**Background**
Small electronics firms and labs build boards in batches of ten to a few hundred. Hand placement is slow, and production machines need a room and a large budget. We want a desktop pick and place machine that sets surface-mount parts on pasted boards. We expect to sell 100 a year.

**Goals**
- Place at least 1,000 parts an hour, with the head moving at 400 mm/s.
- Handle parts from 1.0 x 0.5 mm chips up to 25 g and 20 mm high.
- Repeat within 0.1 mm, finding the board and correcting each part's position and angle unaided.
- Take boards up to 300 x 80 mm.
- Hold at least 40 powered tape feeders and 10 cut strips of EIA-481 tape, 8 to 44 mm wide.

**Constraints**
- Bench space 800 x 800 mm with everything moving; 450 mm under a shelf.
- One person lifts it: 12 kg at most.
- The powered feeders exist. Each takes 15.6 mm of width, hangs on a 20 mm slotted rail, offers its part about 60 mm inboard of that rail, and needs 24 V and an RS-485 line there.
- Supply: an external 24 V desktop unit, 145 W at most.
- The operator can cut motor power from the front.
- Indoors, 15 to 30 °C, runs of several hours.
- Parts and labour: 1,200 euros at most.
- The maker is a small equipment firm with assembly benches, a machine shop and printers of several kinds. It buys mouldings, castings, sheet work, extrusions, stampings and circuit boards from outside suppliers.

## Design

**What has to be within reach**

The feeders set the layout. Forty of them at 15.6 mm make a row 624 mm long, and a machine whose nozzles reached all of it would be wider than 800 mm. I split them between a front and a rear rail. A moving table would then have to carry both rails and all the feeders, so the table stands still and a gantry moves over it.

I build the frame from 600 mm lengths of 20 x 20 mm slotted aluminium, the section the feeders need anyway. Drives, control box and tensioners add 121 mm to the width, so 700 mm bars would break the 800 mm limit. Between its stops the head travels 440 mm in X and 486 mm in Y. With two nozzles 48 mm apart, both reach 196 mm either side of the middle. That fits 25 feeders a rail, the outermost centred at 187 mm. The rails stand 228 mm from the middle, so parts are offered at about 168 mm; the nozzles reach 182 mm to the rear and 304 mm to the front.

**Keeping the beam fast and square**

At 400 mm/s a screw of 8 mm lead turns at 3,000 rpm, where a stepper has little torque left. A GT2 belt on a 20-tooth pulley moves 40 mm a turn and needs 600 rpm. Steppers without encoders or gearboxes also suit the cost limit.

One motor on one side would be cheaper still. But 0.01 mm of slack along a 45 mm rail block becomes 0.13 mm at the beam's other end, 580 mm away. So each side gets its own motor. The gantry should weigh about 3 kg; at 5 m/s² that is 15 N, and I allow 10 N for friction and chains. At full current each Y motor would hold 0.45 N m / 6.37 mm = 70 N and the pair 140 N, more than an open gantry should push with. At half current it holds 35 N and gives about 28 N at speed, so the pair still has 56 N for these 25 N. In X, a head of about 1.1 kg needs 6 N plus friction, against 30 N.

The belts run inside the bars' side slots, 6.1 to 7.5 mm from the bar's middle, so they need no covers. At the carriage each belt end turns round a tongue that reaches into the slot. The strand therefore leaves in line with the wheels and keeps its length over the travel. Belt pull puts the bar in compression. A hinged arm at the far end carries the idler, and one screw sets the tension.

All guides are 12 mm profile rails. The beam's section has a second moment of about 7,000 mm⁴. With 11 N of head at mid-span it sags 11 x 580³ / (48 x 69,000 x 7,000) = 0.09 mm, before the steel rail helps. The sprung nozzle holders absorb that.

**Two nozzles, one lifting motor**

Two Z motors would add mass to the head. Instead, one belt loop carries a nozzle slide on each strand, so one rises as the other falls. They balance, and the motor's 28 N has only inertia, friction and a 0.25 N part to overcome. The price is that the nozzles never work down together. The stroke is 30 mm either way from level; picking from a strip takes 25.8 mm and placing on a 1.6 mm board 25.7 mm.

Z homes first, on a slotted optical switch. A flag shades it for the lower half of one slide's stroke, so the controller knows which way is level and no tip is driven into a board. X and Y then home against hard stops, and finely on a marked datum board.

Each nozzle sits on a hollow-shaft NEMA 11 stepper with the vacuum passing through the shaft, which avoids a second belt and its backlash. At 0.6 bar a 4 mm bore holds 12.6 mm² x 0.06 N/mm² = 0.75 N, three times the weight of a 25 g part. The tips in daily use have a 1 mm bore, hold 0.05 N and are for small parts. Four other tips wait in a rack.

One camera looks down from the head for board marks. Another looks up through the table and measures each part on its nozzle. Both have a light ring and a diffuser.

**A table that can be rearranged**

The table needs 290 small holes, so fixtures can go anywhere. Drilling them in aluminium plate costs machine time. A circuit board supplier drills and routes 3.2 mm FR4 as routine, so that is the material. Carried only at its ends, 270 mm of such plate would sink 0.5 mm under a 2 N push. I split it into two plates, put a cross bar under the seam and prop each plate with a foot; one foot also holds the lower camera.

A printed bank holds 13 cut strips. Two holders grip the board between a fixed jaw and sprung ones, and loose cones support it.

**Thirty-four shapes at a hundred a year**

There are 34 different plastic parts. At even 3,000 euros a mould, tooling would come to 1,020 euros a machine in the first year, nearly the whole cost limit. They are filament prints in PETG. I lay the belt-loaded ones so that the main pull or bending stress runs along the layers, and use metal inserts, captive nuts or slot nuts where a screw carries much load. PETG softens near 80 °C, so the drivers start at about 70% of rated motor current, which halves the heat; the Y drivers stay at 50%. The only sheet metal part I have made is the 620 mm tray under the X chain: folded aluminium, long and thin where a print would sag.

Rails, motors, pulleys, belts, pumps, valves, cameras, drag chains and fittings are bought.

**Air, leads and putting it together**

The control box hangs outside the left lower bar, with its underside 29 mm above the bench. The legs end at 49 mm, so separate feet make up the height. Inside are two pumps in silicone sleeves, two valves and the main board, whose motor and valve plugs face the snap-on lid. Two 4 mm tubes and seven kinds of lead go through the Y chain. All but the X motor's lead continue through the X chain to the head. The tubes then arch freely to the nozzles, which gives slack for the Z stroke.

Assembly starts with the lower bars, feeder rails, cross bar and plates. Upper bars, legs and Y drives follow, then the emergency-stop button, fixtures and control box. The gantry is built separately, with its head, and lowered onto the carriages; the chains go in last. For service, the lid is levered off its snap arms and each belt is set with one screw or nut.

**Against the brief**

- *1,000 parts an hour:* to be tested. For each pair I count 3.2 s of long moves, 1.0 s of short ones, four dips of 0.45 s and 0.2 s for each picture: 6.4 s, or 1,125 an hour.
- *400 mm/s:* the force balance allows it; to be tested.
- *Part range:* 25 g hangs safely from the widest tip; its grip in fast sideways moves is to be tested. With the nozzles level, a 20 mm part clears the bare board by 5.7 mm but neither another that tall nor the tip rack, so tall parts go last and alone. The strip lanes take pockets 8 mm deep; a tray for taller parts isn't in the model yet. The 0.4 mm bore for the smallest chips is to be tested.
- *0.1 mm and self-correction:* to be tested. The weak spot is the single X rail: 0.01 mm of roll across its 12 mm width moves a tip at the board, 104 mm below, by 0.09 mm. The parts list must therefore call for a preloaded block, which it doesn't yet.
- *300 x 80 mm boards:* met, with the holders set further apart: 300 mm fits the 313 mm between the reject bin and the nozzles' shared limit, and 80 mm the 121 mm of table in front of the strips. The front holder's slotted fingers then overhang the table by 21 to 26 mm, so a few front feeders may have to come out.
- *Feeders and strips:* met in number, with 50 and 13 for 40 and 10. Power isn't shown: 0.6 A a rail gives each of 25 feeders 24 mA. The buyer must state their draw, and their pick height, which has to lie 30 to 60 mm above the rail.
- *Bench space:* met by the machine itself; how far the feeders stand out beyond it is to be asked of the buyer, as 800 mm leaves them 172 mm from each rail's middle. The width is 721 mm, and the depth 713 mm with the Y chain at its rearmost. Rigid parts reach 345 mm; the tubes bow higher, to roughly 385 mm of the 450 mm allowed.
- *12 kg:* about 10 kg by estimate; to be weighed.
- *145 W:* to be tested. Pumps, valves, lights and feeder lines take about 44 W, leaving 100 W for motors and logic.
- *Motor cut-off:* met, by a latching emergency-stop button on a yellow FR4 plate at the left front leg, 80 mm above the bench and below the gantry's sweep. A switch on the control box would have to be felt for under the frame. After a stop the drivers stay off until the operator homes the machine again. At full current the open gantry would push with 140 N; the Y drivers' sense resistors hold it to 70 N. Whether that is safe for a trapped hand is to be tested before release, and the push lowered further if it isn't; X's 50 N and the 43 N behind a nozzle tip need the same test.
- *Room temperature and long runs:* motor mounts to be tested warm, for hours at 30 °C under belt pull, as PETG creeps.
- *1,200 euros:* not costed; parts, printing hours and assembly time have to be totalled before release. Printing, FR4 plates, open-loop steppers and the shared Z motor serve it.

Both nozzles have to reach the tip rack and the board holders. Beside the lower camera, 219 mm from the middle, the rack would serve only the left nozzle, and holders running out to 239 mm would end 43 mm beyond that nozzle's reach. So the rack's seats are 171 mm to the right, off the straight ways from the feeders to the camera, and the holders end at 179 mm. Both lie inside the 196 mm that the two nozzles share.

design.py (build123d, millimetres) builds the pieces and their assembly, and ends with product, the parts list, where each made piece names the folder of its shop programs. Its other words: bodies: what moves as one, the first standing still; joins: how the copies of a body hold; joints: a tree, each at 0 in the pose drawn; stops: copies that meet at the end of a range; couples: gears, screws, belts and cables; cables: drawn only; order: each copy with the way it comes from, and how far; show: about six seconds of the product at work; slings: cloth or cord fast to two bodies; limbs: a latch, tab or flap that bends as part of its piece; yearly: how many are made in a year; spec: the ratings, loads, sizes and flows of such a product; drives: what moves each axis; tools: tool points with their payload. Part 1 of 4:

FILE: design.py
"""A desktop pick and place machine with a belt-driven gantry and two nozzles."""
import math

from build123d import *


# ---------------------------------------------------------------- frame
BAR, BAR_LENGTH = 20, 600  # 2020 V-slot profile, slot 6
FACE, END = BAR / 2, BAR_LENGTH / 2
CORE_D, CORE_TAP = 4.2, 15  # the core takes M5
SIDE_X = END - FACE
Z_FEEDER, Z_LOWER, Z_UPPER, Z_BEAM = 110, 130, 200, 244
FEEDER_Y = 228  # a powered feeder offers its part about 60 inboard of its rail, where the nozzles reach it at either rail
PLAY, LEAD_IN = 0.3, 0.8  # a side, round a bar in its printed socket; the chamfer at the socket's mouth
SOCKET = 21  # how far a leg reaches along the upper bar
Z_FOOT, Z_SILL, Z_LEG = 49, 58, 220
SEAT = 7  # wall under the head of an M5 x 12 that goes into a slot nut
FRONT_LEG_X, FRONT_FACE = (-FACE, 19), -5
FRONT_LEG_SCREWS = (11, 35)
FRONT_FOOT_SCREWS = (23, 38)
REAR_LEG_HALF, REAR_FOOT_SCREW, REAR_FOOT_KEY = 21, 12, 38
Z_FOOT_ROOF = 40
STRIKER = (9, 178)  # a screw that stands out of the left leg
STOP_Z, STOP_SCREW, STOP_X, STOP_D = 80, 14, 43, 22  # the emergency-stop button's plate on the left leg's front: its height, its screws, the button's place and thread
BRACKET, BRACKET_WALL, BRACKET_HOLE = 20, 3, 12  # 2020 corner bracket
CLIP_LENGTH, CLIP_H, CLIP_WALL, CLIP_X, CLIP_Y = 30, 6.5, 1.5, 238, 169

# ---------------------------------------------------------------- guides and drives
RAIL_W, RAIL_H, RAIL_PITCH, RAIL_SEAT = 12, 8, 25, 3.5  # MGN12
BLOCK_W, BLOCK_TOP = 27, 13
LONG_BLOCK, SHORT_BLOCK = (45.4, 20), (34.7, 15)  # MGN12H and MGN12C: length, hole pitch along the rail
BLOCK_HOLES, BLOCK_TAP = 20, 3.5
Y_RAIL, X_RAIL, Z_RAIL = 550, 525, 100
NEMA17 = dict(side=42.3, holes=31, thread=3, depth=4.5)  # NEMA 17 and NEMA 11 motor faces
NEMA11 = dict(side=28.2, holes=23, thread=2.5, depth=3.5)
PILOT_D, SHAFT_D, SHAFT_LENGTH, SHAFT_FLAT = 22, 5, 24, 2
Y_MOTOR_LENGTH, X_MOTOR_LENGTH, Z_MOTOR_LENGTH, NOZZLE_MOTOR_LENGTH = 40, 34, 33, 32
MOTOR_PLATE = 6
TEETH, BELT_PITCH, BELT_W = 20, 2, 6  # GT2
DEG_PER_MM = 360 / (TEETH * BELT_PITCH)
BELT_IN, BELT_OUT = 6.1, 7.5
PULLEY_OUT, Z_PULLEY_OUT = 20, 12  # motor face to belt
SET_SCREW_Z = -7.3
IDLER_RACE = 9
Y_MOTOR_OUT, X_MOTOR_OUT = 28, 42  # beyond the bar's end
Y_IDLER_OUT, X_IDLER_OUT = 19, 33
ARM_GAP, ARM_PIVOT, ARM_SCREW, ARM_HALF, ARM_BACK, ARM_PLAY = 14, 15, -14.5, 14, 11, 0.2
LUG_IN, LUG_OUT, LUG_D = 11, 20, 11
WALL_IN, WALL_OUT = 14, 22  # the wall that holds a belt's ends, from the bar's middle
SLIT, CLAMP_AT, CLAMP_SCREW = (16.5, 18.6), 27, 11
TONGUE_H, TONGUE_END = 5.4, 33  # reaches into the bar's slot, so that the belt leaves it in line with the wheels
CLAMP_T, CLAMP_SEAT = 5.5, 3.5

# ---------------------------------------------------------------- gantry
BEAM_Y, HEAD_X = -5, 145
Z_Y_BLOCK, Z_X_BLOCK = Z_UPPER + FACE + BLOCK_TOP, Z_BEAM + FACE + BLOCK_TOP
CARRIAGE_HALF, TAB_SCREW = 36, (-21, 228.5)
MOUNT_HALF, MOUNT_IN, Z_MOUNT = 21, -27, Z_BEAM + LUG_OUT
MOUNT_SCREWS, SKIRT_SCREWS, SKIRT_OUT = (0, -20), (192, 218), 29
Y_REACH = END - SOCKET - CARRIAGE_HALF

# ---------------------------------------------------------------- drag chains, 10 x 30
CHAIN_W, CHAIN_H, CHAIN_WALL, CHAIN_PITCH = 38, 15, 1.5, 20
END_LINK, END_HOLE, END_HOLES = 38, 6, 8
Y_CHAIN_X, Y_CHAIN_R, Y_CHAIN_BEND, Y_CHAIN_ENDS = -334, 45, 198, (-192, 24)
X_CHAIN_Y, X_CHAIN_R, X_CHAIN_BEND, X_CHAIN_START = 54, 38, 261, -308
X_CHAIN_PIN, X_CHAIN_DROP, X_CHAIN_TILT = 28, 14, 20  # the last pin on the head; its end link slopes more than the upper run ever does, so no link bends backward
TRAY_T, TRAY_R, TRAY_HALF, TRAY_Y, TRAY_LIP, Z_TRAY = 2, 2, 310, (33, 79), 16, 235.5
TRAY_SCREW_X = -X_CHAIN_START - END_HOLE
Z_X_BEND = Z_TRAY + TRAY_T + CHAIN_H / 2 + X_CHAIN_R
HEAD_END_LINK = Pos(X_CHAIN_PIN, X_CHAIN_Y, Z_X_BEND + X_CHAIN_R - X_CHAIN_DROP) * Rot(0, -X_CHAIN_TILT, 0) * Pos(-END_LINK, 0, -CHAIN_H / 2)
HEAD_BRACKET_X, HEAD_BRACKET_Z, HEAD_BRACKET_SCREWS = (-5, 18), (278, 306), ((0, 301), (13, 301))
SHELF_Y, SHELF_LENGTH, SHELF_SCREW = 125, 214, 70  # under the Y chain

# ---------------------------------------------------------------- head (y from the beam's middle)
HEAD_HALF, HEAD_FRONT, HEAD_BACK = 43, -26, -14
X_REACH = SIDE_X + MOUNT_IN - HEAD_HALF
HEAD_BOLT_X, HEAD_BOLT_Z, HEAD_BOLT_GRIP = 35, (222, 273), 7
HEAD_PEG_X, HEAD_PEG_D, HEAD_PEG_L = 12, 4, 3  # locate the front on the back
Z_BRIDGE, Z_CHEEK, CHEEK_IN = 279, (205, 231), 29
Z_MOTOR_Z, Z_MOTOR_Y, Z_IDLER_Z, Z_RAIL_Z, Z_STROKE = 311, -20, 197, 238, 30
Z_BELT_Y = Z_MOTOR_Y - Z_PULLEY_OUT
Z_TAKE_UP, Z_NOSE, IDLER_WALL = 1.5, (187, 191), 3.5  # an eye bolt through the nose draws the idler down its slot and keeps it there
EYE_D, EYE_T, EYE_BOLT, WASHER_D, WASHER_T = 7, 3, 15, 9, 0.8
IDLER_PAD = Z_BELT_Y + IDLER_RACE / 2 + WASHER_T
EYE_Y = IDLER_PAD + IDLER_WALL + WASHER_T + EYE_T / 2
HOME_X, Z_HOME, Z_HOME_BEAM, Z_HOME_SCREWS = 47, (207, 221), 219, 210.5  # the slotted switch on which Z homes, with both nozzles level
HOME_HALF, HOME_BASE, HOME_ARMS, HOME_SLOT, HOME_HOLES, FLAG_T, FLAG_Y = 7, 3, 9.5, 6, 8.4, 2, -31.7
Y_BELT, X_BELT, Z_BELT = BAR_LENGTH + Y_MOTOR_OUT + Y_IDLER_OUT, BAR_LENGTH + X_MOTOR_OUT + X_IDLER_OUT, Z_MOTOR_Z - Z_IDLER_Z  # between the wheels
NOZZLE_X, NOZZLE_Y, Z_NOZZLE_MOTOR = 24, -61, 226
CRADLE_BACK, CRADLE_FLOOR, CRADLE_SEAT = HEAD_FRONT - BLOCK_TOP - NOZZLE_Y, 7, 5
HOLDER_D, HOLDER_Z, TIP_LENGTH, TIP_SHANK, TIP_COLLAR = 10, (-30, -9), 16, 7, (-9, -7.5)
TIP, SPARE_TIPS = (1.5, 1), ((0.7, 0.4), (1, 0.6), (3.5, 1.7), (5.5, 4))  # across, bore
MASK_D, MASK_Z = 46, -22
UNION_Z = NOZZLE_MOTOR_LENGTH + 3
UNION_TOP = 48
TOP_CAMERA_Y, Z_TOP_CAMERA, CAMERA_BOLT = 14, 197, (10, 213)
CAMERA_SCREW_X, Z_CAMERA_SCREWS, CAMERA_GRIP = 13, 214, 6  # two screws draw its housing against the head's front

# ---------------------------------------------------------------- cameras (z from the diffuser's face, along the view)
DIFFUSER_D, DIFFUSER_H = 50, 9.9
DIFFUSER_SCREW = (29, -5.5)  # seat and depth of the two screws that pin it from the sides
RING_D, RING_BORE, RING_SCREW, RING_PLUG_Y, PCB = 49, 17, 20.5, 19.5, 1.6
CAMERA_SIDE, CAMERA_HOLES, CAMERA_DEPTH, CAMERA_PLUG_Y = 32, 28, 26, 12.5

# ---------------------------------------------------------------- table
PLATE_T, PLATE_CORNER, GRID, GRID_D, GRID_COLUMNS = 3.2, 2, 15, 3.2, 18
Z_UNDER = Z_LOWER + FACE
Z_TABLE = Z_UNDER + PLATE_T
PLATES = {"Main plate": (-80, 120), "Auxiliary plate": (55, 150)}  # middle, depth
BEARER_Y, BEARER_LENGTH = -20, 559  # a bar under the seam carries both plates
PLATE_BOLT_IN, PLATE_BOLT_D = 10, 5.5
BOTTOM_CAMERA, CAMERA_OPENING = (-180, -80), DIFFUSER_D + 0.4
WORK_H, LEDGE = 10, 9.5  # the fixtures' height over the plates; a board's underside
TAPES, TAPE_WALL, BANK_X, BANK_Y, BANK_LENGTH = (8, 8, 8, 8, 12, 12, 12, 16, 8, 16, 24, 32, 44), 2.5, -123, 41, 120
BANK_SCREWS = [(x, y) for x in (-45, 105) for y in (-5, 85)]
BANK_FLOOR, TAPE_GROOVE, BANK_H, TAPE_PLAY, TAPE_LIP = 2, (WORK_H, WORK_H + 1), 12.5, 0.4, 1.2  # EIA-481 tape, with pockets to 8 deep
BANK_SLOTS = {24: [(2, 7, 8, 4)], 32: [(2, 7, 10, 4)], 44: [(-8, 7, 16, 8), (10, 5, 14, 8)]}  # in the wide lanes' floors: x from the middle, count, length, width
SPROCKET_LEDGE, SPROCKET_IN, SPROCKET_PIN, PIN_ROOM = 2.8, 1.75, 1.4, 20  # a pin in each lane takes the strip's last sprocket hole
CONES = [(60, -50), (75, -65), (60, -80), (90, -80), (75, -95), (60, -110), (90, -110), (75, -125)]
# The fixtures go anywhere on the grid; a job for both nozzles is set up within X_REACH - NOZZLE_X of the middle.
HOLDER_X, BOARD_HOLDERS, FINGER = 150, ((-30, -65), (-88, -125)), 3  # the bar's y, its screws' y
HOLDER_HALF, JAW, JAW_H, JAW_UNDERCUT = 29, (3, 5.5), 1.75, 30  # a jaw's face and its ledge's edge, from the bar's middle
LEAF_GAP, LEAF_H, LEAF_POST, SPRUNG_JAW = 2, 9, 3, 8
RACK_AT, RACK_H, RACK_PITCH, RACK_SEATS, RACK_SCREWS = (165, 43), 20, 12, 6, (55, 25)
RACK_SEAT_X, RACK_GROOVE, RACK_NEST = 6, (15.5, 18), 0.5
BIN_AT, BIN_SCREWS = (-132, -81), ((-135, -65), (-135, -95))
DATUM_AT, DATUM_H, DATUM_SCREW, DATUM_POCKETS, DATUM_BOARD = (-180, -125), 11, 45, ((-12, LEDGE), (21, LEDGE - 2)), (24, 16)
PLATE_FOOT_AT = (-30, 115)

# ---------------------------------------------------------------- feeder slots
SLOT_PITCH, SLOT_TILT, SLOT_BOARD_H, SLOT_SLIT = 15.6, 34, 27, (3, 14)
SLOT_TOP = (-9.5, -9)  # the boards' top edge, from the middle of the rail's underside
SLOT_SCREWS = {12: (0, 3, 6, 9, 11), 13: (0, 3, 6, 9, 12)}
SLOT_SCREW_AT = (3.4, -12)
CONTACT_H, FIN_H = 3.5, 4.4  # over the board; a feeder presses the contacts to 2.8 and stays clear of the screws' heads
SLOT_PLUG_IN, SLOT_PLUG_Y = 22, -21.5
CARRIER_BOLT_SLOT, CARRIER_GAP = 2, 0.6

# ---------------------------------------------------------------- control box (x from the lower bar's outer face)
BOX_Y, BOX_HALF, BOX_DEPTH, BOX_Z, BOX_WALL, BOX_BACK, LID_T = -89, 104, 65, (29, Z_TABLE), 3, 5, 4
BOX_BOLT = 60
LID_ARMS, LID_ARM_W, LID_ARM_L, LID_RECESS = (-50, 50), 20, 24, 2
BOARD_SIZE, BOARD_AT = (190, 88), (-41.4, -5.5, 84)
BOARD_HOLES = [(-90, -39), (-90, 39), (90, -39), (72, 39), (0, -39), (-10, -8)]
BOARD_NOTCH = (62, -21, 10)  # from x, between two y
USB_Y, JACK_Y, TOP_PLUG_Y, LOW_PLUG_Y = 35, 18.5, 34, -35
XH_H, VH_H = 9.8, 16.5  # JST XH and VH plugs when mated; all face the lid
TOP_PLUGS = {"top light": 59, "X motor": 42, "Z motor": 21, "A motor": 0, "B motor": -21, "left Y motor": -42, "right Y motor": -63, "bottom light": -78}
LOW_PLUGS = {"valve A": 30, "valve B": 18, "front slots": -16, "rear slots": -32, "Z home": -46, "pump A": -58, "pump B": -70}
SWITCH_PLUG = (-88, -8)
BULKHEAD_X, BULKHEAD_Z = -52, (72, 86)
AIR_X, AIR_Z, TEE_Y, VALVE_Y, PUMP_Y, PUMP_X = -14, (58, 94), -58, -15, 22, -20
SENSORS, SENSOR_PORT, TUBE_HOLE = ((77, -29), (48, -14)), (4, 9.5), 6  # on the board's face; each tube comes through a hole in the board
PUMP_CAN, PUMP_CLAMP_Y, PUMP_CLAMP_W, VALVE_HOLES = 24.4, 62, 16, 12
SLEEVE_WALL, SLEEVE_SQUEEZE = 2, 0.3  # each pump hangs in a silicone sleeve
SADDLE_D = PUMP_CAN + 2 * (SLEEVE_WALL - SLEEVE_SQUEEZE)
PUMP_SCREWS = (AIR_Z[0] - 18, sum(AIR_Z) / 2, AIR_Z[1] + 18)
STOP_HOLE = (-80, 48)  # at the front end of the inner wall, for the emergency-stop button's wires
USB_X, USB_Z = -55, (93, 107)  # the cameras' sockets, in the rear wall
CHAIN_HOLE_Y, BACK_HOLE = -81, (10, 112)

CLEAR = {2.2: 2.4, 2.5: 2.9, 2.9: 3.2, 3: 3.4, 5: 5.5}
HEAD_ROOM = {2.5: 5.2, 3: 6.4, 5: 10.2}
PILOT = {2.2: 1.8, 2.9: 2.3}
NUT = {3: (5.5, 2.4), 5: (8, 4.7)}  # ISO 4032: across flats, height
LOCK_NUT_H = 4  # ISO 10511 M3
SUNK_HEAD = (6.72, 1.86)  # ISO 10642 M3
INSERT = {3: 4, 5: 6}  # length of the heat-set inserts

RIGHT, LEFT, REAR, FRONT, UP, DOWN = (1, 0, 0), (-1, 0, 0), (0, 1, 0), (0, -1, 0), (0, 0, 1), (0, 0, -1)
BASE = (Align.CENTER, Align.CENTER, Align.MIN)
CUT = Mode.SUBTRACT
BOTH = (-1, 1)


# ================================================================ features
def span(half, middle=0):
    return middle - half, middle + half


def corners(across, along=None):
    return [(i * across / 2, j * (along or across) / 2) for i in BOTH for j in BOTH]


def block(xs, ys, zs, mode=Mode.ADD):
    with Locations(tuple(sum(v) / 2 for v in (xs, ys, zs))):
        Box(*(abs(v[1] - v[0]) for v in (xs, ys, zs)), mode=mode)


def boss(d, start, way, length, mode=Mode.ADD):
    with Locations(Plane(start, z_dir=way)):
        Cylinder(d / 2, length, align=BASE, mode=mode)


def hole(d, start, way, depth):
    boss(d, start, way, depth, CUT)


def outline(points, plane=Plane.XY):
    """A sketch through (u, v) or (u, v, corner radius)."""
    with BuildSketch(plane) as sketch:
        Polygon(*[p[:2] for p in points], align=None)
        for u, v, radius in (p for p in points if len(p) == 3):
            fillet(sketch.vertices().sort_by_distance((u, v, 0))[0], radius)
    return sketch.sketch


def oblong(us, vs, radius=None):
    return [(u, v, radius) if radius else (u, v) for u, v in ((us[0], vs[0]), (us[1], vs[0]), (us[1], vs[1]), (us[0], vs[1]))]


def mirrored(half):
    return half + [(-p[0], *p[1:]) for p in reversed(half)]


def prism(way, points, between, mode=Mode.ADD, bevel=0):
    """An outline extruded along x (points are y, z), y (x, z) or z (x, y); bevel breaks the edges of both end faces."""
    low, high = sorted(between)
    plane = {RIGHT: Plane.YZ.offset(low), REAR: Plane.XZ.offset(-low), UP: Plane.XY.offset(low)}[way]
    solid = extrude(outline(points, plane), high - low, dir=way, mode=Mode.PRIVATE).solid()
    if bevel:
        faces = solid.faces().sort_by(Axis((0, 0, 0), way))
        solid = solid.chamfer(bevel, None, faces[0].edges() + faces[-1].edges())
    add(solid, mode=mode)


def turned(points, mode=Mode.ADD):
    revolve(outline(points, Plane.XZ), Axis.Z, mode=mode)


def hexagon(flats, start, way, depth, mode=CUT, turn=0):
    with BuildSketch(Plane(start, z_dir=way)) as sketch:
        RegularPolygon(flats / 2, 6, major_radius=False, rotation=turn)
    extrude(sketch.sketch, depth, dir=way, mode=mode)


def screw_hole(size, seat, out, grip, room=0):
    """A clearance hole under the head's seat, and a counterbore over it."""
    hole(CLEAR[size], seat, -Vector(out), grip)
    if room:
        hole(HEAD_ROOM[size], seat, out, room)


def nut_pocket(size, mouth, way, depth=None):
    hexagon(NUT[size][0] + 0.3, mouth, way, depth or NUT[size][1])


def countersink(d, mouth, way, size=0.5):
    with Locations(Plane(mouth, z_dir=way)):
        Cone(d / 2 + size, d / 2, size, align=BASE, mode=CUT)


def insert_hole(size, mouth, way):
    hole(size + 1, mouth, way, INSERT[size] + 2)
    countersink(size + 1, mouth, way, 0.3)


def socket_mouth(middle, way, high=BAR + PLAY):
    """The lead-in of a bar's socket."""
    with BuildSketch(Plane(middle, x_dir=UP, z_dir=way)) as sketch:
        Rectangle(high + 2 * LEAD_IN, BAR + 2 * (PLAY + LEAD_IN))
    extrude(sketch.sketch, LEAD_IN, dir=way, taper=45, mode=CUT)


def facing(point, out, along=None):
    """The place of a fastener at point, with its z along out."""
    return Location(Plane(point, x_dir=along, z_dir=out))


def belt_tunnels(way, between, middle, z):
    """The ways of a belt's two strands through the wall behind a bar's end."""
    for side in BOTH:
        across = (middle + side * 4.6, middle + side * 9)
        block(*((across, between) if way == REAR else (between, across)), span(4, z), CUT)


# ================================================================ standard parts
CAP_HEADS = {2.5: (4.5, 2), 3: (5.5, 2.5), 5: (8.5, 4)}  # ISO 4762: head, key
BUTTON_HEADS = {3: (5.7, 1.65, 2), 5: (9.5, 2.75, 3)}  # ISO 7380: head, height, key
PAN_HEADS = {2.2: (4.2, 1.8), 2.9: (5.6, 2.2)}


def make_cap_screw(d, length):
    head, key = CAP_HEADS[d]
    with BuildPart() as screw:
        turned([(0, -length), (0.38 * d, -length), (d / 2, 0.12 * d - length), (d / 2, 0), (head / 2, 0), (head / 2, 0.9 * d), (0.45 * head, d), (0, d)])
        hexagon(key, (0, 0, d), DOWN, 0.55 * d)
    return screw.part


def make_button_screw(d, length):
    head, high, key = BUTTON_HEADS[d]
    with BuildPart() as screw:
        with BuildSketch(Plane.XZ):
            with BuildLine():
                Polyline((0.2 * head, high), (0, high), (0, -length), (0.38 * d, -length), (d / 2, 0.12 * d - length), (d / 2, 0), (head / 2, 0), (head / 2, 0.15 * high))
                RadiusArc((head / 2, 0.15 * high), (0.2 * head, high), -0.65 * head)
            make_face()
        revolve(axis=Axis.Z)
        hexagon(key, (0, 0, high), DOWN, 0.65 * high)
    return screw.part


def make_sunk_screw(length):
    head, high = SUNK_HEAD
    with BuildPart() as screw:
        turned([(0, -length), (1.15, -length), (1.5, 0.35 - length), (1.5, -high), (head / 2, 0), (0, 0)])
        hexagon(2, (0, 0, 0), DOWN, 1.1)
    return screw.part


def make_eye_bolt():
    """M3; its origin is the middle of the eye, whose axis is y."""
    with BuildPart() as bolt:
        boss(EYE_D, (0, -EYE_T / 2, 0), REAR, EYE_T)
        turned([(0, -EYE_BOLT), (1.15, -EYE_BOLT), (1.5, 0.35 - EYE_BOLT), (1.5, -4), (1.2, -3), (0, -3)])
        hole(3.1, (0, -EYE_T / 2, 0), REAR, EYE_T)
    return bolt.part


def make_tapping_screw(d, length):
    head, high = PAN_HEADS[d]
    with BuildPart() as screw:
        turned([(0, -length), (0.2, -length), (d / 2, 0.8 * d - length), (d / 2, 0), (head / 2, 0), (head / 2, high / 2), (head / 3, high), (0, high)])
        for xs, ys in ((span(head / 4), span(0.3)), (span(0.3), span(head / 4))):
            block(xs, ys, (high / 2, high), CUT)
    return screw.part


def make_set_screw():
    with BuildPart() as screw:
        turned([(0, -4), (1.15, -4), (1.5, -3.65), (1.5, 0), (0, 0)])
        hexagon(1.5, (0, 0, 0), DOWN, 1.5)
    return screw.part


def make_nut(d, flats, high):
    with BuildPart() as nut:
        hexagon(flats, (0, 0, 0), UP, high, Mode.ADD)
        hole(d, (0, 0, 0), UP, high)
    return nut.part


def make_lock_nut():
    with BuildPart() as nut:
        add(make_nut(3, *NUT[3]))
        turned([(1.5, NUT[3][1]), (2.6, NUT[3][1]), (2.2, LOCK_NUT_H), (1.5, LOCK_NUT_H)])
    return nut.part


def make_knurled_nut():
    """DIN 466 M3."""
    with BuildPart() as nut:
        turned([(1.5, 0), (3, 0), (3, 3.9), (6, 3.9), (6, 6.9), (1.5, 6.9)])
    return nut.part


def make_sleeve(bore, outside, length):
    with BuildPart() as sleeve:
        turned(oblong((bore / 2, outside / 2), (0, length)))
    return sleeve.part


def make_insert(d):
    with BuildPart() as insert:
        turned(oblong((d / 2, d / 2 + 0.5), (-INSERT[d], 0)))
    return insert.part


def make_slot_nut(d):
    """Nut for slot 6, whose sprung ball keeps it where it is put; z = 0 is the bar's face, x runs along the slot."""
    with BuildPart() as nut:
        prism(RIGHT, mirrored([(2.9, -1), (2.9, -1.8), (4.9, -1.8), (4.9, -3.7), (3.3, -5.3)]), span(5))
        hole(d, (0, 0, 0), DOWN, 6)
        with Locations((3.75, 0, -5)):
            Sphere(1.1)
    return nut.part


def make_corner_bracket():
    with BuildPart() as bracket:
        prism(RIGHT, [(0, 0), (BRACKET, 0), (BRACKET, -BRACKET_WALL), (BRACKET_WALL, -BRACKET), (0, -BRACKET)], span(8.5))
        block(span(6.5), (BRACKET_WALL, BRACKET), (-BRACKET, -BRACKET_WALL), CUT)
        screw_hole(5, (0, BRACKET_HOLE, -BRACKET_WALL), DOWN, BRACKET_WALL)
        screw_hole(5, (0, BRACKET_WALL, -FACE), REAR, BRACKET_WALL)
    return bracket.part


def rail_holes(length):
    count = length // RAIL_PITCH
    return [(k - (count - 1) / 2) * RAIL_PITCH for k in range(count)]


def make_rail(length):
    with BuildPart() as rail:
        half = RAIL_W / 2
        prism(RIGHT, mirrored([(half, 0), (half, 4.4), (half - 0.9, 5.2), (half - 0.9, 6), (half, 6.8), (half, RAIL_H - 0.4), (half - 0.4, RAIL_H)]), span(length / 2))
        with Locations(*[(x, 0, RAIL_H) for x in rail_holes(length)]):
            CounterBoreHole(1.75, 3, RAIL_H - RAIL_SEAT, RAIL_H)
    return rail.part


def make_block(length, pitch):
    with BuildPart() as carriage:
        half = BLOCK_W / 2
        prism(RIGHT, mirrored([(half, 3), (half, BLOCK_TOP - 0.5), (half - 0.5, BLOCK_TOP)]), span(length / 2 - 5))
        prism(RIGHT, oblong(span(half - 0.3), (3, BLOCK_TOP - 0.4), 1), span(length / 2))  # return caps and wipers
        half = RAIL_W / 2 + 0.05
        prism(RIGHT, mirrored([(half, 0), (half, 4.45), (half - 0.9, 5.25), (half - 0.9, 5.95), (half, 6.75), (half, RAIL_H + 0.05)]), span(length / 2), CUT)
        for x, y in corners(pitch, BLOCK_HOLES):
            hole(3, (x, y, BLOCK_TOP), DOWN, BLOCK_TAP)
    return carriage.part


def make_stepper(length, side, holes, thread, depth):
    """The case, with its face at z = 0 and its socket toward +x."""
    with BuildPart() as case:
        for zs, corner in (((-length, 7 - length), side / 11), ((7 - length, -7), side / 7), ((-7, 0), side / 11)):
            prism(UP, mirrored([(side / 2 - corner, -side / 2), (side / 2, corner - side / 2), (side / 2, side / 2 - corner), (side / 2 - corner, side / 2)]), zs)
        boss(PILOT_D, (0, 0, 0), UP, 2)
        block((side / 2, side / 2 + 5), span(8), (1 - length, 9 - length))
        block((side / 2 + 2, side / 2 + 5), span(6.5), (2.5 - length, 7.5 - length), CUT)
        hole(SHAFT_D + 0.1, (0, 0, 2), DOWN, length + 2)
        hole(8, (0, 0, -length), UP, 1.5)
        for x, y in corners(holes):
            hole(thread, (x, y, 0), DOWN, depth)
            hole(1.8 * thread, (x, y, -length), UP, 2)  # the heads of its own screws
            boss(1.4 * thread, (x, y, 2 - length), DOWN, 1.8)
            for across, along in ((0.3, 0.4 * thread), (0.4 * thread, 0.3)):
                block(span(across, x), span(along, y), (-length, 1.2 - length), CUT)
    return case.part


def make_stepper_shaft(length):
    with BuildPart() as shaft:
        boss(SHAFT_D, (0, 0, 2 - length), UP, length - 2 + SHAFT_LENGTH)
        block((SHAFT_FLAT, SHAFT_D), span(SHAFT_D), (7, SHAFT_LENGTH), CUT)
    return shaft.part


def make_hollow_shaft():
    """M5 at both ends; the vacuum passes down its bore."""
    with BuildPart() as shaft:
        turned(oblong((1.25, SHAFT_D / 2), (-UNION_Z - 5, 6 - HOLDER_Z[1])))
    return shaft.part


def make_pulley():
    with BuildPart() as pulley:
        with BuildSketch(Plane.XY.offset(-3.5)):
            Circle(BELT_IN)
            with PolarLocations(BELT_IN - 0.2, TEETH):
                Circle(0.55, mode=CUT)
        extrude(amount=7)
        boss(16, (0, 0, 3.5), UP, 1.5)
        boss(16, (0, 0, -3.5), DOWN, 7.5)
        hole(SHAFT_D, (0, 0, 5), DOWN, 16)
        for way in (RIGHT, REAR):
            hole(3, (0, 0, SET_SCREW_Z), way, 8)
    return pulley.part


def make_idler():
    with BuildPart() as idler:
        turned([(3.55, -4.2), (9, -4.2), (9, -3.4), (BELT_IN, -3.4), (BELT_IN, 3.4), (9, 3.4), (9, 4.2), (3.55, 4.2)])
    return idler.part


def make_idler_race():
    with BuildPart() as race:
        turned(oblong((1.55, 3.5), span(IDLER_RACE / 2)))
    return race.part


def make_belt(centres):
    """From the pulley at the origin to the idler along +x."""
    with BuildPart() as belt:
        with BuildSketch():
            with Locations((centres / 2, 0)):
                SlotCenterToCenter(centres, 2 * BELT_OUT)
                SlotCenterToCenter(centres, 2 * BELT_IN, mode=CUT)
        extrude(amount=BELT_W / 2, both=True)
    return belt.part


def make_belt_end():
    """Each end of an open belt turns round a tongue, passes a slit and is folded back under a clamp."""
    t = BELT_OUT - BELT_IN
    with BuildPart() as tail:
        prism(UP, [(BELT_OUT, SLIT[1]), (WALL_OUT, SLIT[1]), (WALL_OUT, 34), (WALL_OUT + t, 34), (WALL_OUT + t, SLIT[1] - t), (BELT_OUT, SLIT[1] - t)], span(BELT_W / 2))
    return tail.part


def chain_pins(radius, lower, upper, drop):
    """The pins of a drag chain, from its fixed to its moving end link; the bend's centre is the origin."""
    last = Vector(END_LINK - upper, radius - drop)
    slope = math.degrees(math.atan2(last.Y, last.X) - math.acos(radius / last.length))
    leave = Vector(radius, 0).rotate(Axis.Z, slope)
    path = Wire([Edge.make_line((END_LINK - lower, -radius), (0, -radius)), Edge.make_three_point_arc((0, -radius), (radius, 0), leave), Edge.make_line(leave, last)])
    links = round(path.length / CHAIN_PITCH)
    return [path.position_at(k / links) for k in range(links + 1)]


def make_chain(radius, lower, upper, drop, tilt=0):
    pins = chain_pins(radius, lower, upper, drop)
    links = [Location((a + b) / 2, math.degrees(math.atan2((b - a).Y, (b - a).X))) for a, b in zip(pins, pins[1:])]
    ends = [Location(pin, turn) * Pos(-END_LINK, -CHAIN_H / 2) for pin, turn in ((pins[0], 0), (pins[-1], tilt))]
    with BuildSketch(Plane.XZ) as cheek:
        with Locations(*links):
            Polygon(*mirrored([(7, -CHAIN_H / 2), (9.5, -5), (9.5, 5), (7, CHAIN_H / 2)]), align=None)
        with Locations(*pins):
            Circle(6)
        with Locations(*ends):
            Polygon((0, 0), (END_LINK - 2, 0), (END_LINK - 2, CHAIN_H), (END_LINK - 14, CHAIN_H), (8, 4), (0, 4), align=None)
    with BuildSketch(Plane.XZ) as knuckles:
        with Locations(*pins):
            Circle(5.5)
            Circle(1.5, mode=CUT)
    with BuildSketch(Plane.XZ) as rungs:
        with Locations(*links):
            with GridLocations(1, CHAIN_H - CHAIN_WALL, 1, 2):
                Rectangle(13, CHAIN_WALL)
        with Locations(*ends):
            Rectangle(2 * END_HOLE, CHAIN_WALL, align=Align.MIN)
    with BuildPart() as chain:
        extrude(rungs.sketch, CHAIN_W / 2, both=True)
        for side in BOTH:
            extrude(cheek.sketch.moved(Pos(0, side * CHAIN_W / 2, 0)), CHAIN_WALL, dir=(0, -side, 0))
            extrude(knuckles.sketch.moved(Pos(0, side * CHAIN_W / 2, 0)), 0.4, dir=(0, side, 0))
        with Locations(*[Plane.XZ.location * end * Pos(END_HOLE, CHAIN_WALL / 2, side * END_HOLES) * Rot(90, 0, 0) for end in ends for side in BOTH]):
            Cylinder(CLEAR[3] / 2, CHAIN_WALL, mode=CUT)
    return chain.part


def make_nozzle_holder():
    """Sprung holder for push-in tips, M5 on the motor's shaft."""
    low, top = HOLDER_Z
    with BuildPart() as holder:
        turned([(2.5, low), (4, low), (4, low + 4), (HOLDER_D / 2 + 1, low + 4), (HOLDER_D / 2 + 1, MASK_Z), (HOLDER_D / 2, MASK_Z), (HOLDER_D / 2, top - 0.5), (HOLDER_D / 2 - 0.5, top),
                (2.5, top), (2.5, top - 6), (1.25, top - 6), (1.25, low + TIP_SHANK), (2.5, low + TIP_SHANK)])
    return holder.part


def make_nozzle_tip(across, bore):
    low, top = TIP_COLLAR
    with BuildPart() as tip:
        turned([(bore / 2, -TIP_LENGTH), (across / 2, -TIP_LENGTH), (2.8, low), (4.8, low), (4.8, top), (3.2, top), (3.2, 0), (2.5, 0), (2.5, TIP_SHANK - 0.5), (1, TIP_SHANK - 0.5), (1, low)])
    return tip.part


def make_union_stem():
    with BuildPart() as stem:
        turned([(2.5, 0), (3.5, 0), (3.5, 8), (2.5, 8), (2.5, 12), (3.3, 12), (3.3, 14), (2.5, 14), (2.5, 16), (1.25, 16), (1.25, 5), (2.5, 5)])
    return stem.part


def make_union_body():
    with BuildPart() as body:
        turned([(2.55, 8.2), (6.5, 8.2, 1), (6.5, 22, 1), (5, 23), (5, 27), (6.5, 28, 1), (6.5, UNION_TOP - 6, 1), (4, UNION_TOP - 6), (4, UNION_TOP - 4), (5.5, UNION_TOP - 4),
                (5.5, UNION_TOP - 2.5), (2, UNION_TOP - 2.5), (2, 28), (1.25, 28), (1.25, 16.2), (2.55, 16.2), (2.55, 14.05), (3.35, 14.05), (3.35, 11.95), (2.55, 11.95)])
    return body.part


def make_camera():
    """32 mm board camera with an M12 lens; its board's underside is z = 0."""
    with BuildPart() as camera:
        prism(UP, oblong(span(CAMERA_SIDE / 2), span(CAMERA_SIDE / 2), 1.5), (0, PCB))
        block(span(8), span(8), (PCB, 7))
        turned([(0, 7), (6, 7), (6, 19), (7, 19), (7, 24), (4.5, 24), (3, 22.5), (0, 23)])
        block(span(4), span(2, CAMERA_PLUG_Y), (-4, 0))
        for x, y in corners(CAMERA_HOLES):
            screw_hole(2.2, (x, y, PCB), UP, PCB)
    return camera.part


def make_home_switch():
    """Slotted optical switch, on its base at y = 0; its beam crosses the slot near the arms' ends"""
    with BuildPart() as switch:
        block(span(HOME_HALF), (-HOME_BASE, 0), Z_HOME)
        for side in BOTH:
            block((side * HOME_SLOT / 2, side * HOME_HALF), (-HOME_ARMS, 0), span(2, Z_HOME_BEAM))
            hole(CLEAR[2.9], (side * HOME_HOLES / 2, 0, Z_HOME_SCREWS), FRONT, HOME_BASE)
    return switch.part


def make_pump():
    """370 size diaphragm pump along +z, ports first"""
    with BuildPart() as pump:
        turned([(0, 0), (13.5, 0, 2), (13.5, 23), (PUMP_CAN / 2, 23), (PUMP_CAN / 2, 54, 1), (3, 54), (3, 55.5), (0, 55.5)])
        for side in BOTH:
            boss(3.6, (side * 5, 0, 0), DOWN, 6)
            hole(2, (side * 5, 0, 0), DOWN, 6)
            block(span(0.3, side * 9), span(1), (54, 57))
    return pump.part


def make_valve():
    """Three-way solenoid valve on its foot at z = 0, ports along y"""
    with BuildPart() as valve:
        prism(REAR, oblong(span(8), (0, 16), 1), span(10))
        boss(13, (0, 0, 16), UP, 14)
        for way in (FRONT, REAR):
            boss(3.6, (0, 0, 9), way, 16)
            hole(2, (0, 10 * way[1], 9), way, 6)
            hole(3, (0, way[1] * VALVE_HOLES / 2, 0), UP, 5)
        hole(2, (0, 0, 30), DOWN, 3)
    return valve.part


def make_tee():
    with BuildPart() as tee:
        for way in (FRONT, REAR, UP):
            boss(5, (0, 0, 0), way, 5)
            boss(3.6, (0, 0, 0), way, 10)
        for way in (FRONT, REAR, UP):
            hole(2, (0, 0, 0), way, 10)
    return tee.part


def make_bulkhead():
    """Push-in bulkhead union for 4 mm tube, M10 x 1."""
    with BuildPart() as union:
        turned([(2, -13), (5, -13), (5, 0), (6.5, 0), (6.5, 5, 1), (4, 5), (4, 7), (2, 7)])
    return union.part


def make_stop_button():
    """Emergency-stop button on its plate's face at z = 0, with its terminals behind."""
    with BuildPart() as button:
        turned([(0, -40), (10, -40), (10, -14), (STOP_D / 2, -14), (STOP_D / 2, 0), (15, 0), (15, 4), (12, 4), (12, 12), (20, 12, 2), (20, 24, 4), (0, 27)])
        for side in BOTH:
            block(span(0.4, side * 3.5), span(2.4), (-46.1, -40))
    return button.part


def make_usb_socket():
    with BuildPart() as socket:
        block(span(7), span(6.5), (0, 1.5))
        block(span(5.5), span(5), (-10, 0))
        prism(UP, oblong(span(4.3), span(1.4), 1.2), (-6, 1.5), CUT)
    return socket.part


# ================================================================ frame
def bar_outline():
    slot = [(FACE, -FACE + 0.8), (FACE, -4.6), (8.6, -3.15), (8.2, -3.15), (8.2, -5.5), (6.55, -5.5), (3.9, -2.85)]
    side = slot + [(x, -y) for x, y in reversed(slot)]
    return side + [(-y, x) for x, y in side] + [(-x, -y) for x, y in side] + [(y, -x) for x, y in side]


def make_bar(length=BAR_LENGTH, tapped=False):
    with BuildPart() as bar:
        with BuildSketch(Plane.YZ):
            Polygon(*bar_outline(), align=None)
            Circle(CORE_D / 2, mode=CUT)
        extrude(amount=length / 2, both=True)
        if tapped:
            hole(5, (END, 0, 0), LEFT, CORE_TAP)
    return bar.part


def make_lower_bar():
    return make_bar(tapped=True)


def make_table_bearer():
    return make_bar(BEARER_LENGTH)


def make_right_front_leg():
    """Its origin lies on the floor under the bars' ends; +x is outward."""
    inner, outer = FRONT_LEG_X
    rail = END - FEEDER_Y - FACE
    with BuildPart() as leg:
        prism(RIGHT, [(FRONT_FACE, Z_FOOT), (51, Z_FOOT), (rail + BAR, 100, 6), (rail + BAR, 119, 6), (51, 147, 6), (32, 147, 6), (19, 157, 6), (19, 176), (SOCKET, 180),
                      (SOCKET, Z_LEG, 3), (FRONT_FACE, Z_LEG, 2)], FRONT_LEG_X, bevel=1)
        prism(REAR, [(inner + 2, 170), (inner - 8, 182), (inner - 8, Z_LEG, 3), (inner + 2, Z_LEG)], (FRONT_FACE, SOCKET), bevel=1)
        for side in BOTH:  # lugs of the tension arm
            prism(UP, [(ARM_PIVOT - LUG_D / 2, FRONT_FACE + 3), (ARM_PIVOT - LUG_D / 2, -Y_IDLER_OUT - LUG_D / 2, 5), (ARM_PIVOT + LUG_D / 2, -Y_IDLER_OUT - LUG_D / 2, 5),
                       (ARM_PIVOT + LUG_D / 2, FRONT_FACE - 4), (outer - 1, FRONT_FACE + 3)], (Z_UPPER + side * LUG_IN, Z_UPPER + side * LUG_OUT))
        screw_hole(5, (ARM_PIVOT, -Y_IDLER_OUT, Z_LEG), UP, 2 * LUG_OUT)
        insert_hole(5, (ARM_PIVOT, -Y_IDLER_OUT, Z_UPPER - LUG_OUT), UP)
        prism(RIGHT, [(4, Z_SILL, 2), (45, Z_SILL, 2), (60, 90, 2), (rail - SEAT, 98, 2), (rail - SEAT, 116, 2), (4, 116, 2)], FRONT_LEG_X, CUT)
        block(span(FACE + PLAY), (0, SOCKET), (Z_UPPER - FACE - PLAY, Z_UPPER + FACE), CUT)
        socket_mouth((0, SOCKET, Z_UPPER - PLAY / 2), FRONT)
        block((inner, FACE), (0, END), (Z_LOWER - FACE, Z_LOWER + FACE + PLAY), CUT)
        block((inner, FACE), (rail, END), (Z_FEEDER - FACE - PLAY, Z_LOWER), CUT)
        block((inner, FACE), (55, END), (Z_LOWER, Z_UPPER), CUT)
        belt_tunnels(REAR, (FRONT_FACE, 0), 0, Z_UPPER)
        screw_hole(5, (0, FACE, Z_UPPER + FACE + SEAT), UP, SEAT, FACE)
        for y in FRONT_LEG_SCREWS:
            screw_hole(5, (FACE + SEAT, y, Z_LOWER), RIGHT, SEAT, FACE)
        screw_hole(5, (0, rail - SEAT, Z_FEEDER), FRONT, SEAT, rail)  # the counterbore runs out through the front, for the driver
        for y in FRONT_FOOT_SCREWS:
            screw_hole(5, (sum(FRONT_LEG_X) / 2, y, Z_SILL), UP, Z_SILL - Z_FOOT)
            nut_pocket(5, (sum(FRONT_LEG_X) / 2, y, Z_SILL), DOWN)
    return leg.part


def make_left_front_leg():
    with BuildPart() as leg:
        add(make_right_front_leg())
        mirror(about=Plane.YZ, mode=Mode.REPLACE)
        insert_hole(5, (-FRONT_LEG_X[1], *STRIKER), RIGHT)
        for z in span(STOP_SCREW, STOP_Z):
            insert_hole(5, (-sum(FRONT_LEG_X) / 2, FRONT_FACE, z), REAR)
    return leg.part


def make_stop_plate():
    """Holds the emergency-stop button beside the left front leg; its origin is the middle of its seat on the leg, and z points forward."""
    with BuildPart() as plate:
        prism(UP, oblong(((FRONT_LEG_X[0] - FRONT_LEG_X[1]) / 2, STOP_X + 25), span(23), 3), (0, PLATE_T))
        hole(STOP_D + 0.4, (STOP_X, 0, 0), UP, PLATE_T)
        for y in span(STOP_SCREW):
            screw_hole(5, (0, y, PLATE_T), UP, PLATE_T)
    return plate.part


def make_front_foot():
    half = (FRONT_LEG_X[1] - FRONT_LEG_X[0]) / 2
    with BuildPart() as foot:
        prism(RIGHT, [(FRONT_FACE, 0, 2), (24, 0, 3), (51, Z_FOOT - 2.5), (51, Z_FOOT), (FRONT_FACE, Z_FOOT)], span(half), bevel=1)
        prism(RIGHT, [(4, 7, 2), (20, 7, 2), (38.5, Z_FOOT_ROOF, 1), (4, Z_FOOT_ROOF, 2)], span(half), CUT)
        for y in FRONT_FOOT_SCREWS:
            screw_hole(5, (0, y, Z_FOOT_ROOF), DOWN, Z_FOOT - Z_FOOT_ROOF)
        room = HEAD_ROOM[5] / 2
        prism(UP, oblong(span(room), (FRONT_FOOT_SCREWS[0] - room, END), 3), (0, Z_FOOT_ROOF), CUT)  # the driver's way to both screws
    return foot.part


def make_rear_leg():
    """Its origin lies on the floor under the bars' ends; the Y motor hangs under its forked top."""
    wide, face = span(REAR_LEG_HALF), Z_UPPER - PULLEY_OUT
    with BuildPart() as leg:
        prism(RIGHT, [(-14, Z_FOOT), (53, Z_FOOT), (53, 70, 8), (MOTOR_PLATE, 120, 4), (MOTOR_PLATE, face), (49, face), (49, Z_LEG, 2), (-SOCKET, Z_LEG, 2), (-SOCKET, 188),
                      (-15, 182), (-15, 153), (-24, 145), (-24, 114), (-14, 102)], wide, bevel=1)
        prism(RIGHT, [(-4, Z_SILL, 2), (45, Z_SILL, 2), (45, 67, 2), (2, 112, 2), (-4, 112, 2)], wide, CUT)
        block(span(FACE + PLAY), (-SOCKET, 0), (Z_UPPER - FACE - PLAY, Z_UPPER + FACE), CUT)
        block(span(FACE + PLAY), (-END, 0), span(FACE + PLAY, Z_LOWER), CUT)
        socket_mouth((0, -SOCKET, Z_UPPER - PLAY / 2), REAR)
        socket_mouth((0, -24, Z_LOWER), REAR, BAR + 2 * PLAY)
        for side in BOTH:
            prism(RIGHT, [(4, 189), (4, 209), (-8, 199)], (side * 13, side * REAR_LEG_HALF), CUT)
        prism(UP, [(-10, 50), (-10, Y_MOTOR_OUT - 11, 5), (10, Y_MOTOR_OUT - 11, 5), (10, 50)], (face, Z_LEG), CUT)
        radius = PILOT_D / 2 + 0.2
        prism(UP, [(-radius, 50), (-radius, Y_MOTOR_OUT - radius, radius - 0.1), (radius, Y_MOTOR_OUT - radius, radius - 0.1), (radius, 50)], (face, face + 2.5), CUT)
        belt_tunnels(REAR, (0, Y_MOTOR_OUT), 0, Z_UPPER)
        for x, y in corners(NEMA17["holes"]):
            screw_hole(3, (x, Y_MOTOR_OUT + y, face + MOTOR_PLATE), UP, MOTOR_PLATE, Z_LEG - face)
        screw_hole(5, (0, -FACE, Z_UPPER + FACE + SEAT), UP, SEAT, FACE)
        screw_hole(5, (0, MOTOR_PLATE, Z_LOWER), REAR, MOTOR_PLATE)
        screw_hole(5, (0, REAR_FOOT_SCREW, Z_SILL), UP, Z_SILL - Z_FOOT)
        nut_pocket(5, (0, REAR_FOOT_SCREW, Z_SILL), DOWN)
        hole(8.4, (0, REAR_FOOT_KEY, Z_FOOT), UP, 4)
        hole(5, (-REAR_LEG_HALF, -3, 162), RIGHT, 2 * REAR_LEG_HALF)  # takes the tie of the motor's lead
    return leg.part


def make_rear_foot():
    wide = span(REAR_LEG_HALF)
    with BuildPart() as foot:
        prism(RIGHT, [(-14, 0, 3), (46, 0, 6), (53, Z_FOOT), (-14, Z_FOOT)], wide, bevel=1)
        prism(RIGHT, [(-3, 14, 3), (41, 14, 3), (45, Z_FOOT_ROOF, 3), (-3, Z_FOOT_ROOF, 3)], wide, CUT)
        prism(REAR, oblong(span(13), (8, Z_FOOT_ROOF), 4), (-14, 24), CUT)
        screw_hole(5, (0, REAR_FOOT_SCREW, Z_FOOT_ROOF), DOWN, Z_FOOT - Z_FOOT_ROOF, Z_FOOT_ROOF)
        boss(8, (0, REAR_FOOT_KEY, Z_FOOT), UP, 3)
    return foot.part


def make_tension_arm():
    """Its origin is the idler's centre; it swings on the bolt at +x, and the screw at -x pushes it off the leg."""
    with BuildPart() as arm:
        prism(UP, [(-22, -13, 4), (8.5, -13, 2), (8.5, ARM_BACK), (-22, ARM_BACK, 2)], span(ARM_HALF), bevel=1)
        prism(UP, [(6, -13), (13, -13, 3), (ARM_PIVOT + 6, -5, 5), (ARM_PIVOT + 6, 6, 5), (11, ARM_BACK), (6, ARM_BACK)], span(LUG_IN - ARM_PLAY))
        block(span(9.6), (-13, ARM_BACK), span(IDLER_RACE / 2 + ARM_PLAY), CUT)
        screw_hole(5, (ARM_PIVOT, 0, LUG_IN), UP, 2 * LUG_IN)
        screw_hole(3, (0, 0, ARM_HALF - 3), UP, 2 * ARM_HALF, 3)
        nut_pocket(3, (0, 0, -ARM_HALF), UP, LOCK_NUT_H + 1)
        screw_hole(3, (ARM_SCREW, -13, 0), FRONT, 13 + ARM_BACK)
        nut_pocket(3, (ARM_SCREW, ARM_BACK, 0), FRONT, LOCK_NUT_H)
    return arm.part


def make_cable_clip():
    """Screwed under a bar, with its tongue in the slot; z = 0 is the bar's face. A lead lies on each side of the screw."""
    with BuildPart() as clip:
        prism(RIGHT, mirrored([(2.8, 0.8), (2.8, 0), (9, 0, 1), (9, -CLIP_H, 2)]), span(CLIP_LENGTH / 2))
        prism(RIGHT, oblong(span(7), (CLIP_WALL - CLIP_H, -CLIP_WALL), 1), span(CLIP_LENGTH / 2), CUT)
        block(span(CLIP_LENGTH / 2), span(3.3), (-CLIP_H, -2), CUT)
        screw_hole(3, (0, 0, -CLIP_WALL), DOWN, CLIP_H)
    return clip.part


def slot_plane():
    tilt = math.radians(SLOT_TILT)
    return Plane((0, *SLOT_TOP), x_dir=RIGHT, z_dir=(0, -math.cos(tilt), math.sin(tilt)))


def slot_xs(count):
    return [(k - (count - 1) / 2) * SLOT_PITCH for k in range(count)]


def slot_slits(count):
    return [x + SLOT_PITCH / 2 for x in slot_xs(count)[:-1]]


def slot_screws(count):
    return [(slot_xs(count)[k] + SLOT_SCREW_AT[0], SLOT_SCREW_AT[1]) for k in SLOT_SCREWS[count]]


def slot_half(count):
    return count * SLOT_PITCH / 2 - CARRIER_GAP


def carrier_bolts(count):
    return [side * slot_slits(count)[-CARRIER_BOLT_SLOT] for side in BOTH]

def make_slot_carrier(count):
    """Hangs under a feeder rail; its fins pass between the slots and guide the powered feeders."""
    slope = slot_plane()
    on_slope = lambda down, out: tuple(slope.from_local_coords((0, -down, out)))[1:]
    top = -SLOT_TOP[1] / math.cos(math.radians(SLOT_TILT))
    with BuildPart() as carrier:
        prism(RIGHT, [on_slope(-top, 0), on_slope(16, 0), on_slope(16, -11), (2, -5), (2, 0)], span(slot_half(count)))
        for x in slot_xs(count):
            prism(RIGHT, [(0, 0), (FACE, 0), (FACE, -12), on_slope(16, -11), on_slope(8, -3)], span(4, x))
        for x in slot_slits(count):
            prism(RIGHT, [on_slope(-6, -1), on_slope(-6, 0), on_slope(1, PCB + FIN_H), on_slope(SLOT_SLIT[1] - 1.5, PCB + FIN_H), on_slope(SLOT_SLIT[1] - 1.5, -1)], span(1.2, x))
        for x in carrier_bolts(count):
            block(span(6, x), (0, FACE), (-5, 0))
            screw_hole(5, (x, 0, -5), DOWN, 5, 25)
        for x, y in slot_screws(count):
            hole(PILOT[2.9], slope.from_local_coords((x, y, 0)), -slope.z_dir, 8.6)
    return carrier.part


def slot_board_outline(count):
    half, (wide, deep) = slot_half(count), SLOT_SLIT
    slits = [p for x in slot_slits(count) for p in ((x - wide / 2, 0), (x - wide / 2, -deep, 1), (x + wide / 2, -deep, 1), (x + wide / 2, 0))]
    return [(-half, 0), *slits, (half, 0), (half, -SLOT_BOARD_H), (-half, -SLOT_BOARD_H)]


def make_slot_board(count):
    with BuildPart() as board:
        prism(UP, slot_board_outline(count), (0, PCB))
        with Locations(*slot_screws(count)):
            Hole(CLEAR[2.9] / 2)
    return board.part


# ================================================================ gantry
def belt_anchor(frame):
    """Tongues, slits and insert holes for both ends of a belt. frame: x out of the bar's middle, y along the bar."""
    for side in BOTH:
        with Locations(frame):
            prism(UP, [(BELT_OUT, side * SLIT[1], 2.5), (WALL_IN, side * SLIT[1]), (WALL_IN, side * TONGUE_END), (BELT_OUT, side * TONGUE_END, 2.5)], span(TONGUE_H / 2))
            block((WALL_IN, WALL_OUT), (side * SLIT[0], side * SLIT[1]), span(BELT_W / 2 + 0.2), CUT)
            for z in span(CLAMP_SCREW):
                insert_hole(3, (WALL_OUT, side * CLAMP_AT, z), LEFT)


def make_belt_clamp():
    with BuildPart() as clamp:
        prism(UP, oblong(span(16), span(7), 3), (0, CLAMP_T), bevel=0.6)
        block(span(BELT_W / 2 + 0.3), span(7), (0, 1.25), CUT)
        with GridLocations(1, BELT_PITCH, 1, 7):  # ribs between the belt's teeth
            block(span(BELT_W / 2 + 0.3), span(0.4), (0.75, 1.25))
        for x in span(CLAMP_SCREW):
            screw_hole(3, (x, 0, CLAMP_SEAT), UP, CLAMP_SEAT, CLAMP_T)
    return clamp.part


def make_y_carriage():
    """Its origin lies on the floor under the block; +x is outward."""
    under = Z_BEAM - FACE
    with BuildPart() as carriage:
        prism(REAR, [(-15, Z_Y_BLOCK), (WALL_IN, Z_Y_BLOCK), (WALL_IN, 182), (WALL_OUT, 182, 2), (WALL_OUT, Z_Y_BLOCK + 6, 4), (-15, Z_Y_BLOCK + 6, 2)], span(CARRIAGE_HALF), bevel=1)
        prism(UP, oblong((MOUNT_IN, WALL_OUT), span(MOUNT_HALF), 2), (Z_Y_BLOCK, under))
        for x, y in corners(BLOCK_HOLES, LONG_BLOCK[1]):
            screw_hole(3, (x, y, Z_Y_BLOCK + 7), UP, 7, 5)
        for side in BOTH:  # the carriage serves on either side, turned round
            insert_hole(5, (TAB_SCREW[0], side * MOUNT_HALF, TAB_SCREW[1]), (0, -side, 0))
        for z in SKIRT_SCREWS:
            insert_hole(5, (WALL_OUT, 0, z), LEFT)
        belt_anchor(Pos(0, 0, Z_UPPER))
    return carriage.part


def beam_saddle(side):
    """What both X mounts have: the beam's pocket, the skirt and the tab on the carriage, and the arm for the chain tray."""
    under = Z_BEAM - FACE
    prism(RIGHT, [(-12, 184, 4), (12, 184, 4), (12, 222), (MOUNT_HALF - 1, under), (MOUNT_HALF - 1, under + 3), (1 - MOUNT_HALF, under + 3), (1 - MOUNT_HALF, under), (-12, 222)],
          (side * WALL_OUT, side * SKIRT_OUT))
    prism(RIGHT, [(MOUNT_HALF - 2, under), (MOUNT_HALF + 1, under), (MOUNT_HALF + 1, 230), (72, 230), (72, Z_TRAY), (TRAY_Y[0] - 1, Z_TRAY), (TRAY_Y[0] - 1, 242), (MOUNT_HALF - 2, 256)],
          (side * -6, side * 19))
    prism(RIGHT, [(MOUNT_HALF, Z_Y_BLOCK), (MOUNT_HALF + SEAT, Z_Y_BLOCK), (MOUNT_HALF + SEAT, 242), (MOUNT_HALF - 2, 256), (MOUNT_HALF - 2, under), (MOUNT_HALF, under)], (side * MOUNT_IN, side * -15.5))
    screw_hole(5, (side * TAB_SCREW[0], MOUNT_HALF + SEAT, TAB_SCREW[1]), REAR, SEAT)
    block((side * MOUNT_IN, side * (FACE + PLAY)), span(FACE + PLAY), (under, Z_BEAM + FACE), CUT)
    socket_mouth((side * MOUNT_IN, 0, Z_BEAM - PLAY / 2), (side, 0, 0))
    for x in MOUNT_SCREWS:
        screw_hole(5, (side * x, 0, Z_BEAM + FACE + SEAT), UP, SEAT, FACE)
    for z in SKIRT_SCREWS:
        screw_hole(5, (side * SKIRT_OUT, 0, z), (side, 0, 0), SKIRT_OUT - WALL_OUT)
    for y in span(END_HOLES, X_CHAIN_Y):
        insert_hole(3, (side * (TRAY_SCREW_X - SIDE_X), y, Z_TRAY), DOWN)


def make_x_motor_mount():
    motor = -FACE - X_MOTOR_OUT
    with BuildPart() as mount:
        prism(REAR, [(-MOUNT_IN, Z_BEAM - FACE), (-MOUNT_IN, Z_MOUNT, 3), (motor - 22, Z_MOUNT), (motor - 22, 254), (motor + 8, 237), (-SKIRT_OUT, Z_BEAM - FACE)], span(MOUNT_HALF), bevel=1)
        beam_saddle(-1)
        hole(PILOT_D + 0.4, (motor, 0, Z_MOUNT), DOWN, 40)
        countersink(PILOT_D + 0.4, (motor, 0, Z_MOUNT), DOWN)
        belt_tunnels(RIGHT, (motor, -FACE), 0, Z_BEAM)
        for x, y in corners(NEMA17["holes"]):
            screw_hole(3, (motor + x, y, Z_MOUNT - MOTOR_PLATE), DOWN, MOTOR_PLATE, 24)
    return mount.part


def make_x_idler_mount():
    idler = FACE + X_IDLER_OUT
    with BuildPart() as mount:
        prism(REAR, [(MOUNT_IN, Z_BEAM - FACE), (MOUNT_IN, Z_MOUNT, 3), (idler - ARM_GAP, Z_MOUNT), (idler - ARM_GAP, Z_BEAM - FACE)], span(MOUNT_HALF), bevel=1)
        beam_saddle(1)
        block((WALL_OUT, SKIRT_OUT), (1 - MOUNT_HALF, 0), span(LUG_OUT, Z_BEAM))  # the lugs' common root
        for side in BOTH:  # lugs of the tension arm
            prism(UP, [(WALL_OUT, 1 - MOUNT_HALF), (idler + LUG_D / 2, -ARM_PIVOT - LUG_D / 2, 5), (idler + LUG_D / 2, LUG_D / 2 - ARM_PIVOT, 5), (WALL_OUT, LUG_D / 2 - ARM_PIVOT)],
                  (Z_BEAM + side * LUG_IN, Z_BEAM + side * LUG_OUT))
        screw_hole(5, (idler, -ARM_PIVOT, Z_MOUNT), UP, 2 * LUG_OUT)
        insert_hole(5, (idler, -ARM_PIVOT, Z_BEAM - LUG_OUT), UP)
        belt_tunnels(RIGHT, (FACE, idler - ARM_GAP), 0, Z_BEAM)
    return mount.part


def tray_holes():
    return [(side * TRAY_SCREW_X, y) for side in BOTH for y in span(END_HOLES, X_CHAIN_Y)]


def make_chain_tray():
    """Carries the X chain behind the beam."""
    near, far = TRAY_Y
    with BuildPart() as tray:
        prism(RIGHT, [(near, 0), (far, 0, TRAY_R + TRAY_T), (far, TRAY_LIP), (far - TRAY_T, TRAY_LIP), (far - TRAY_T, TRAY_T, TRAY_R), (near, TRAY_T)], span(TRAY_HALF))
        with Locations(*tray_holes()):
            Hole(CLEAR[3] / 2)
    return tray.part


Z_Y_BEND = Z_TABLE + CHAIN_H / 2 + Y_CHAIN_R
Z_Y_BRACKET = Z_Y_BEND + Y_CHAIN_R - CHAIN_H / 2
BRACKET_FLANGE = 4


def make_y_chain_bracket():
    """Screwed to the left carriage with the mount's skirt; it takes the Y chain's moving end."""
    inner, start = -SKIRT_OUT, MOUNT_HALF + 1
    with BuildPart() as bracket:
        prism(RIGHT, [(start, 185), (98, 185, 2), (98, 203, 2), (44, Z_Y_BRACKET), (start, Z_Y_BRACKET)], (-71, inner), bevel=1)
        prism(RIGHT, [(-8, 185, 4), (start + 2, 185), (start + 2, 226), (-8, 226, 4)], (inner - BRACKET_FLANGE, inner))
        prism(RIGHT, [(37, 194, 3), (88, 194, 2), (88, 202, 2), (46, 225, 3), (37, 225, 3)], (-71, inner), CUT)
        prism(UP, oblong((-63, -37), (66, 102), 4), (194, Z_Y_BRACKET), CUT)
        for z in SKIRT_SCREWS:
            screw_hole(5, (inner - BRACKET_FLANGE, 0, z), LEFT, BRACKET_FLANGE)
        for x in span(END_HOLES, Y_CHAIN_X + SIDE_X):
            insert_hole(3, (x, Y_CHAIN_ENDS[1] + END_HOLE - BEAM_Y, Z_Y_BRACKET), DOWN)
    return bracket.part
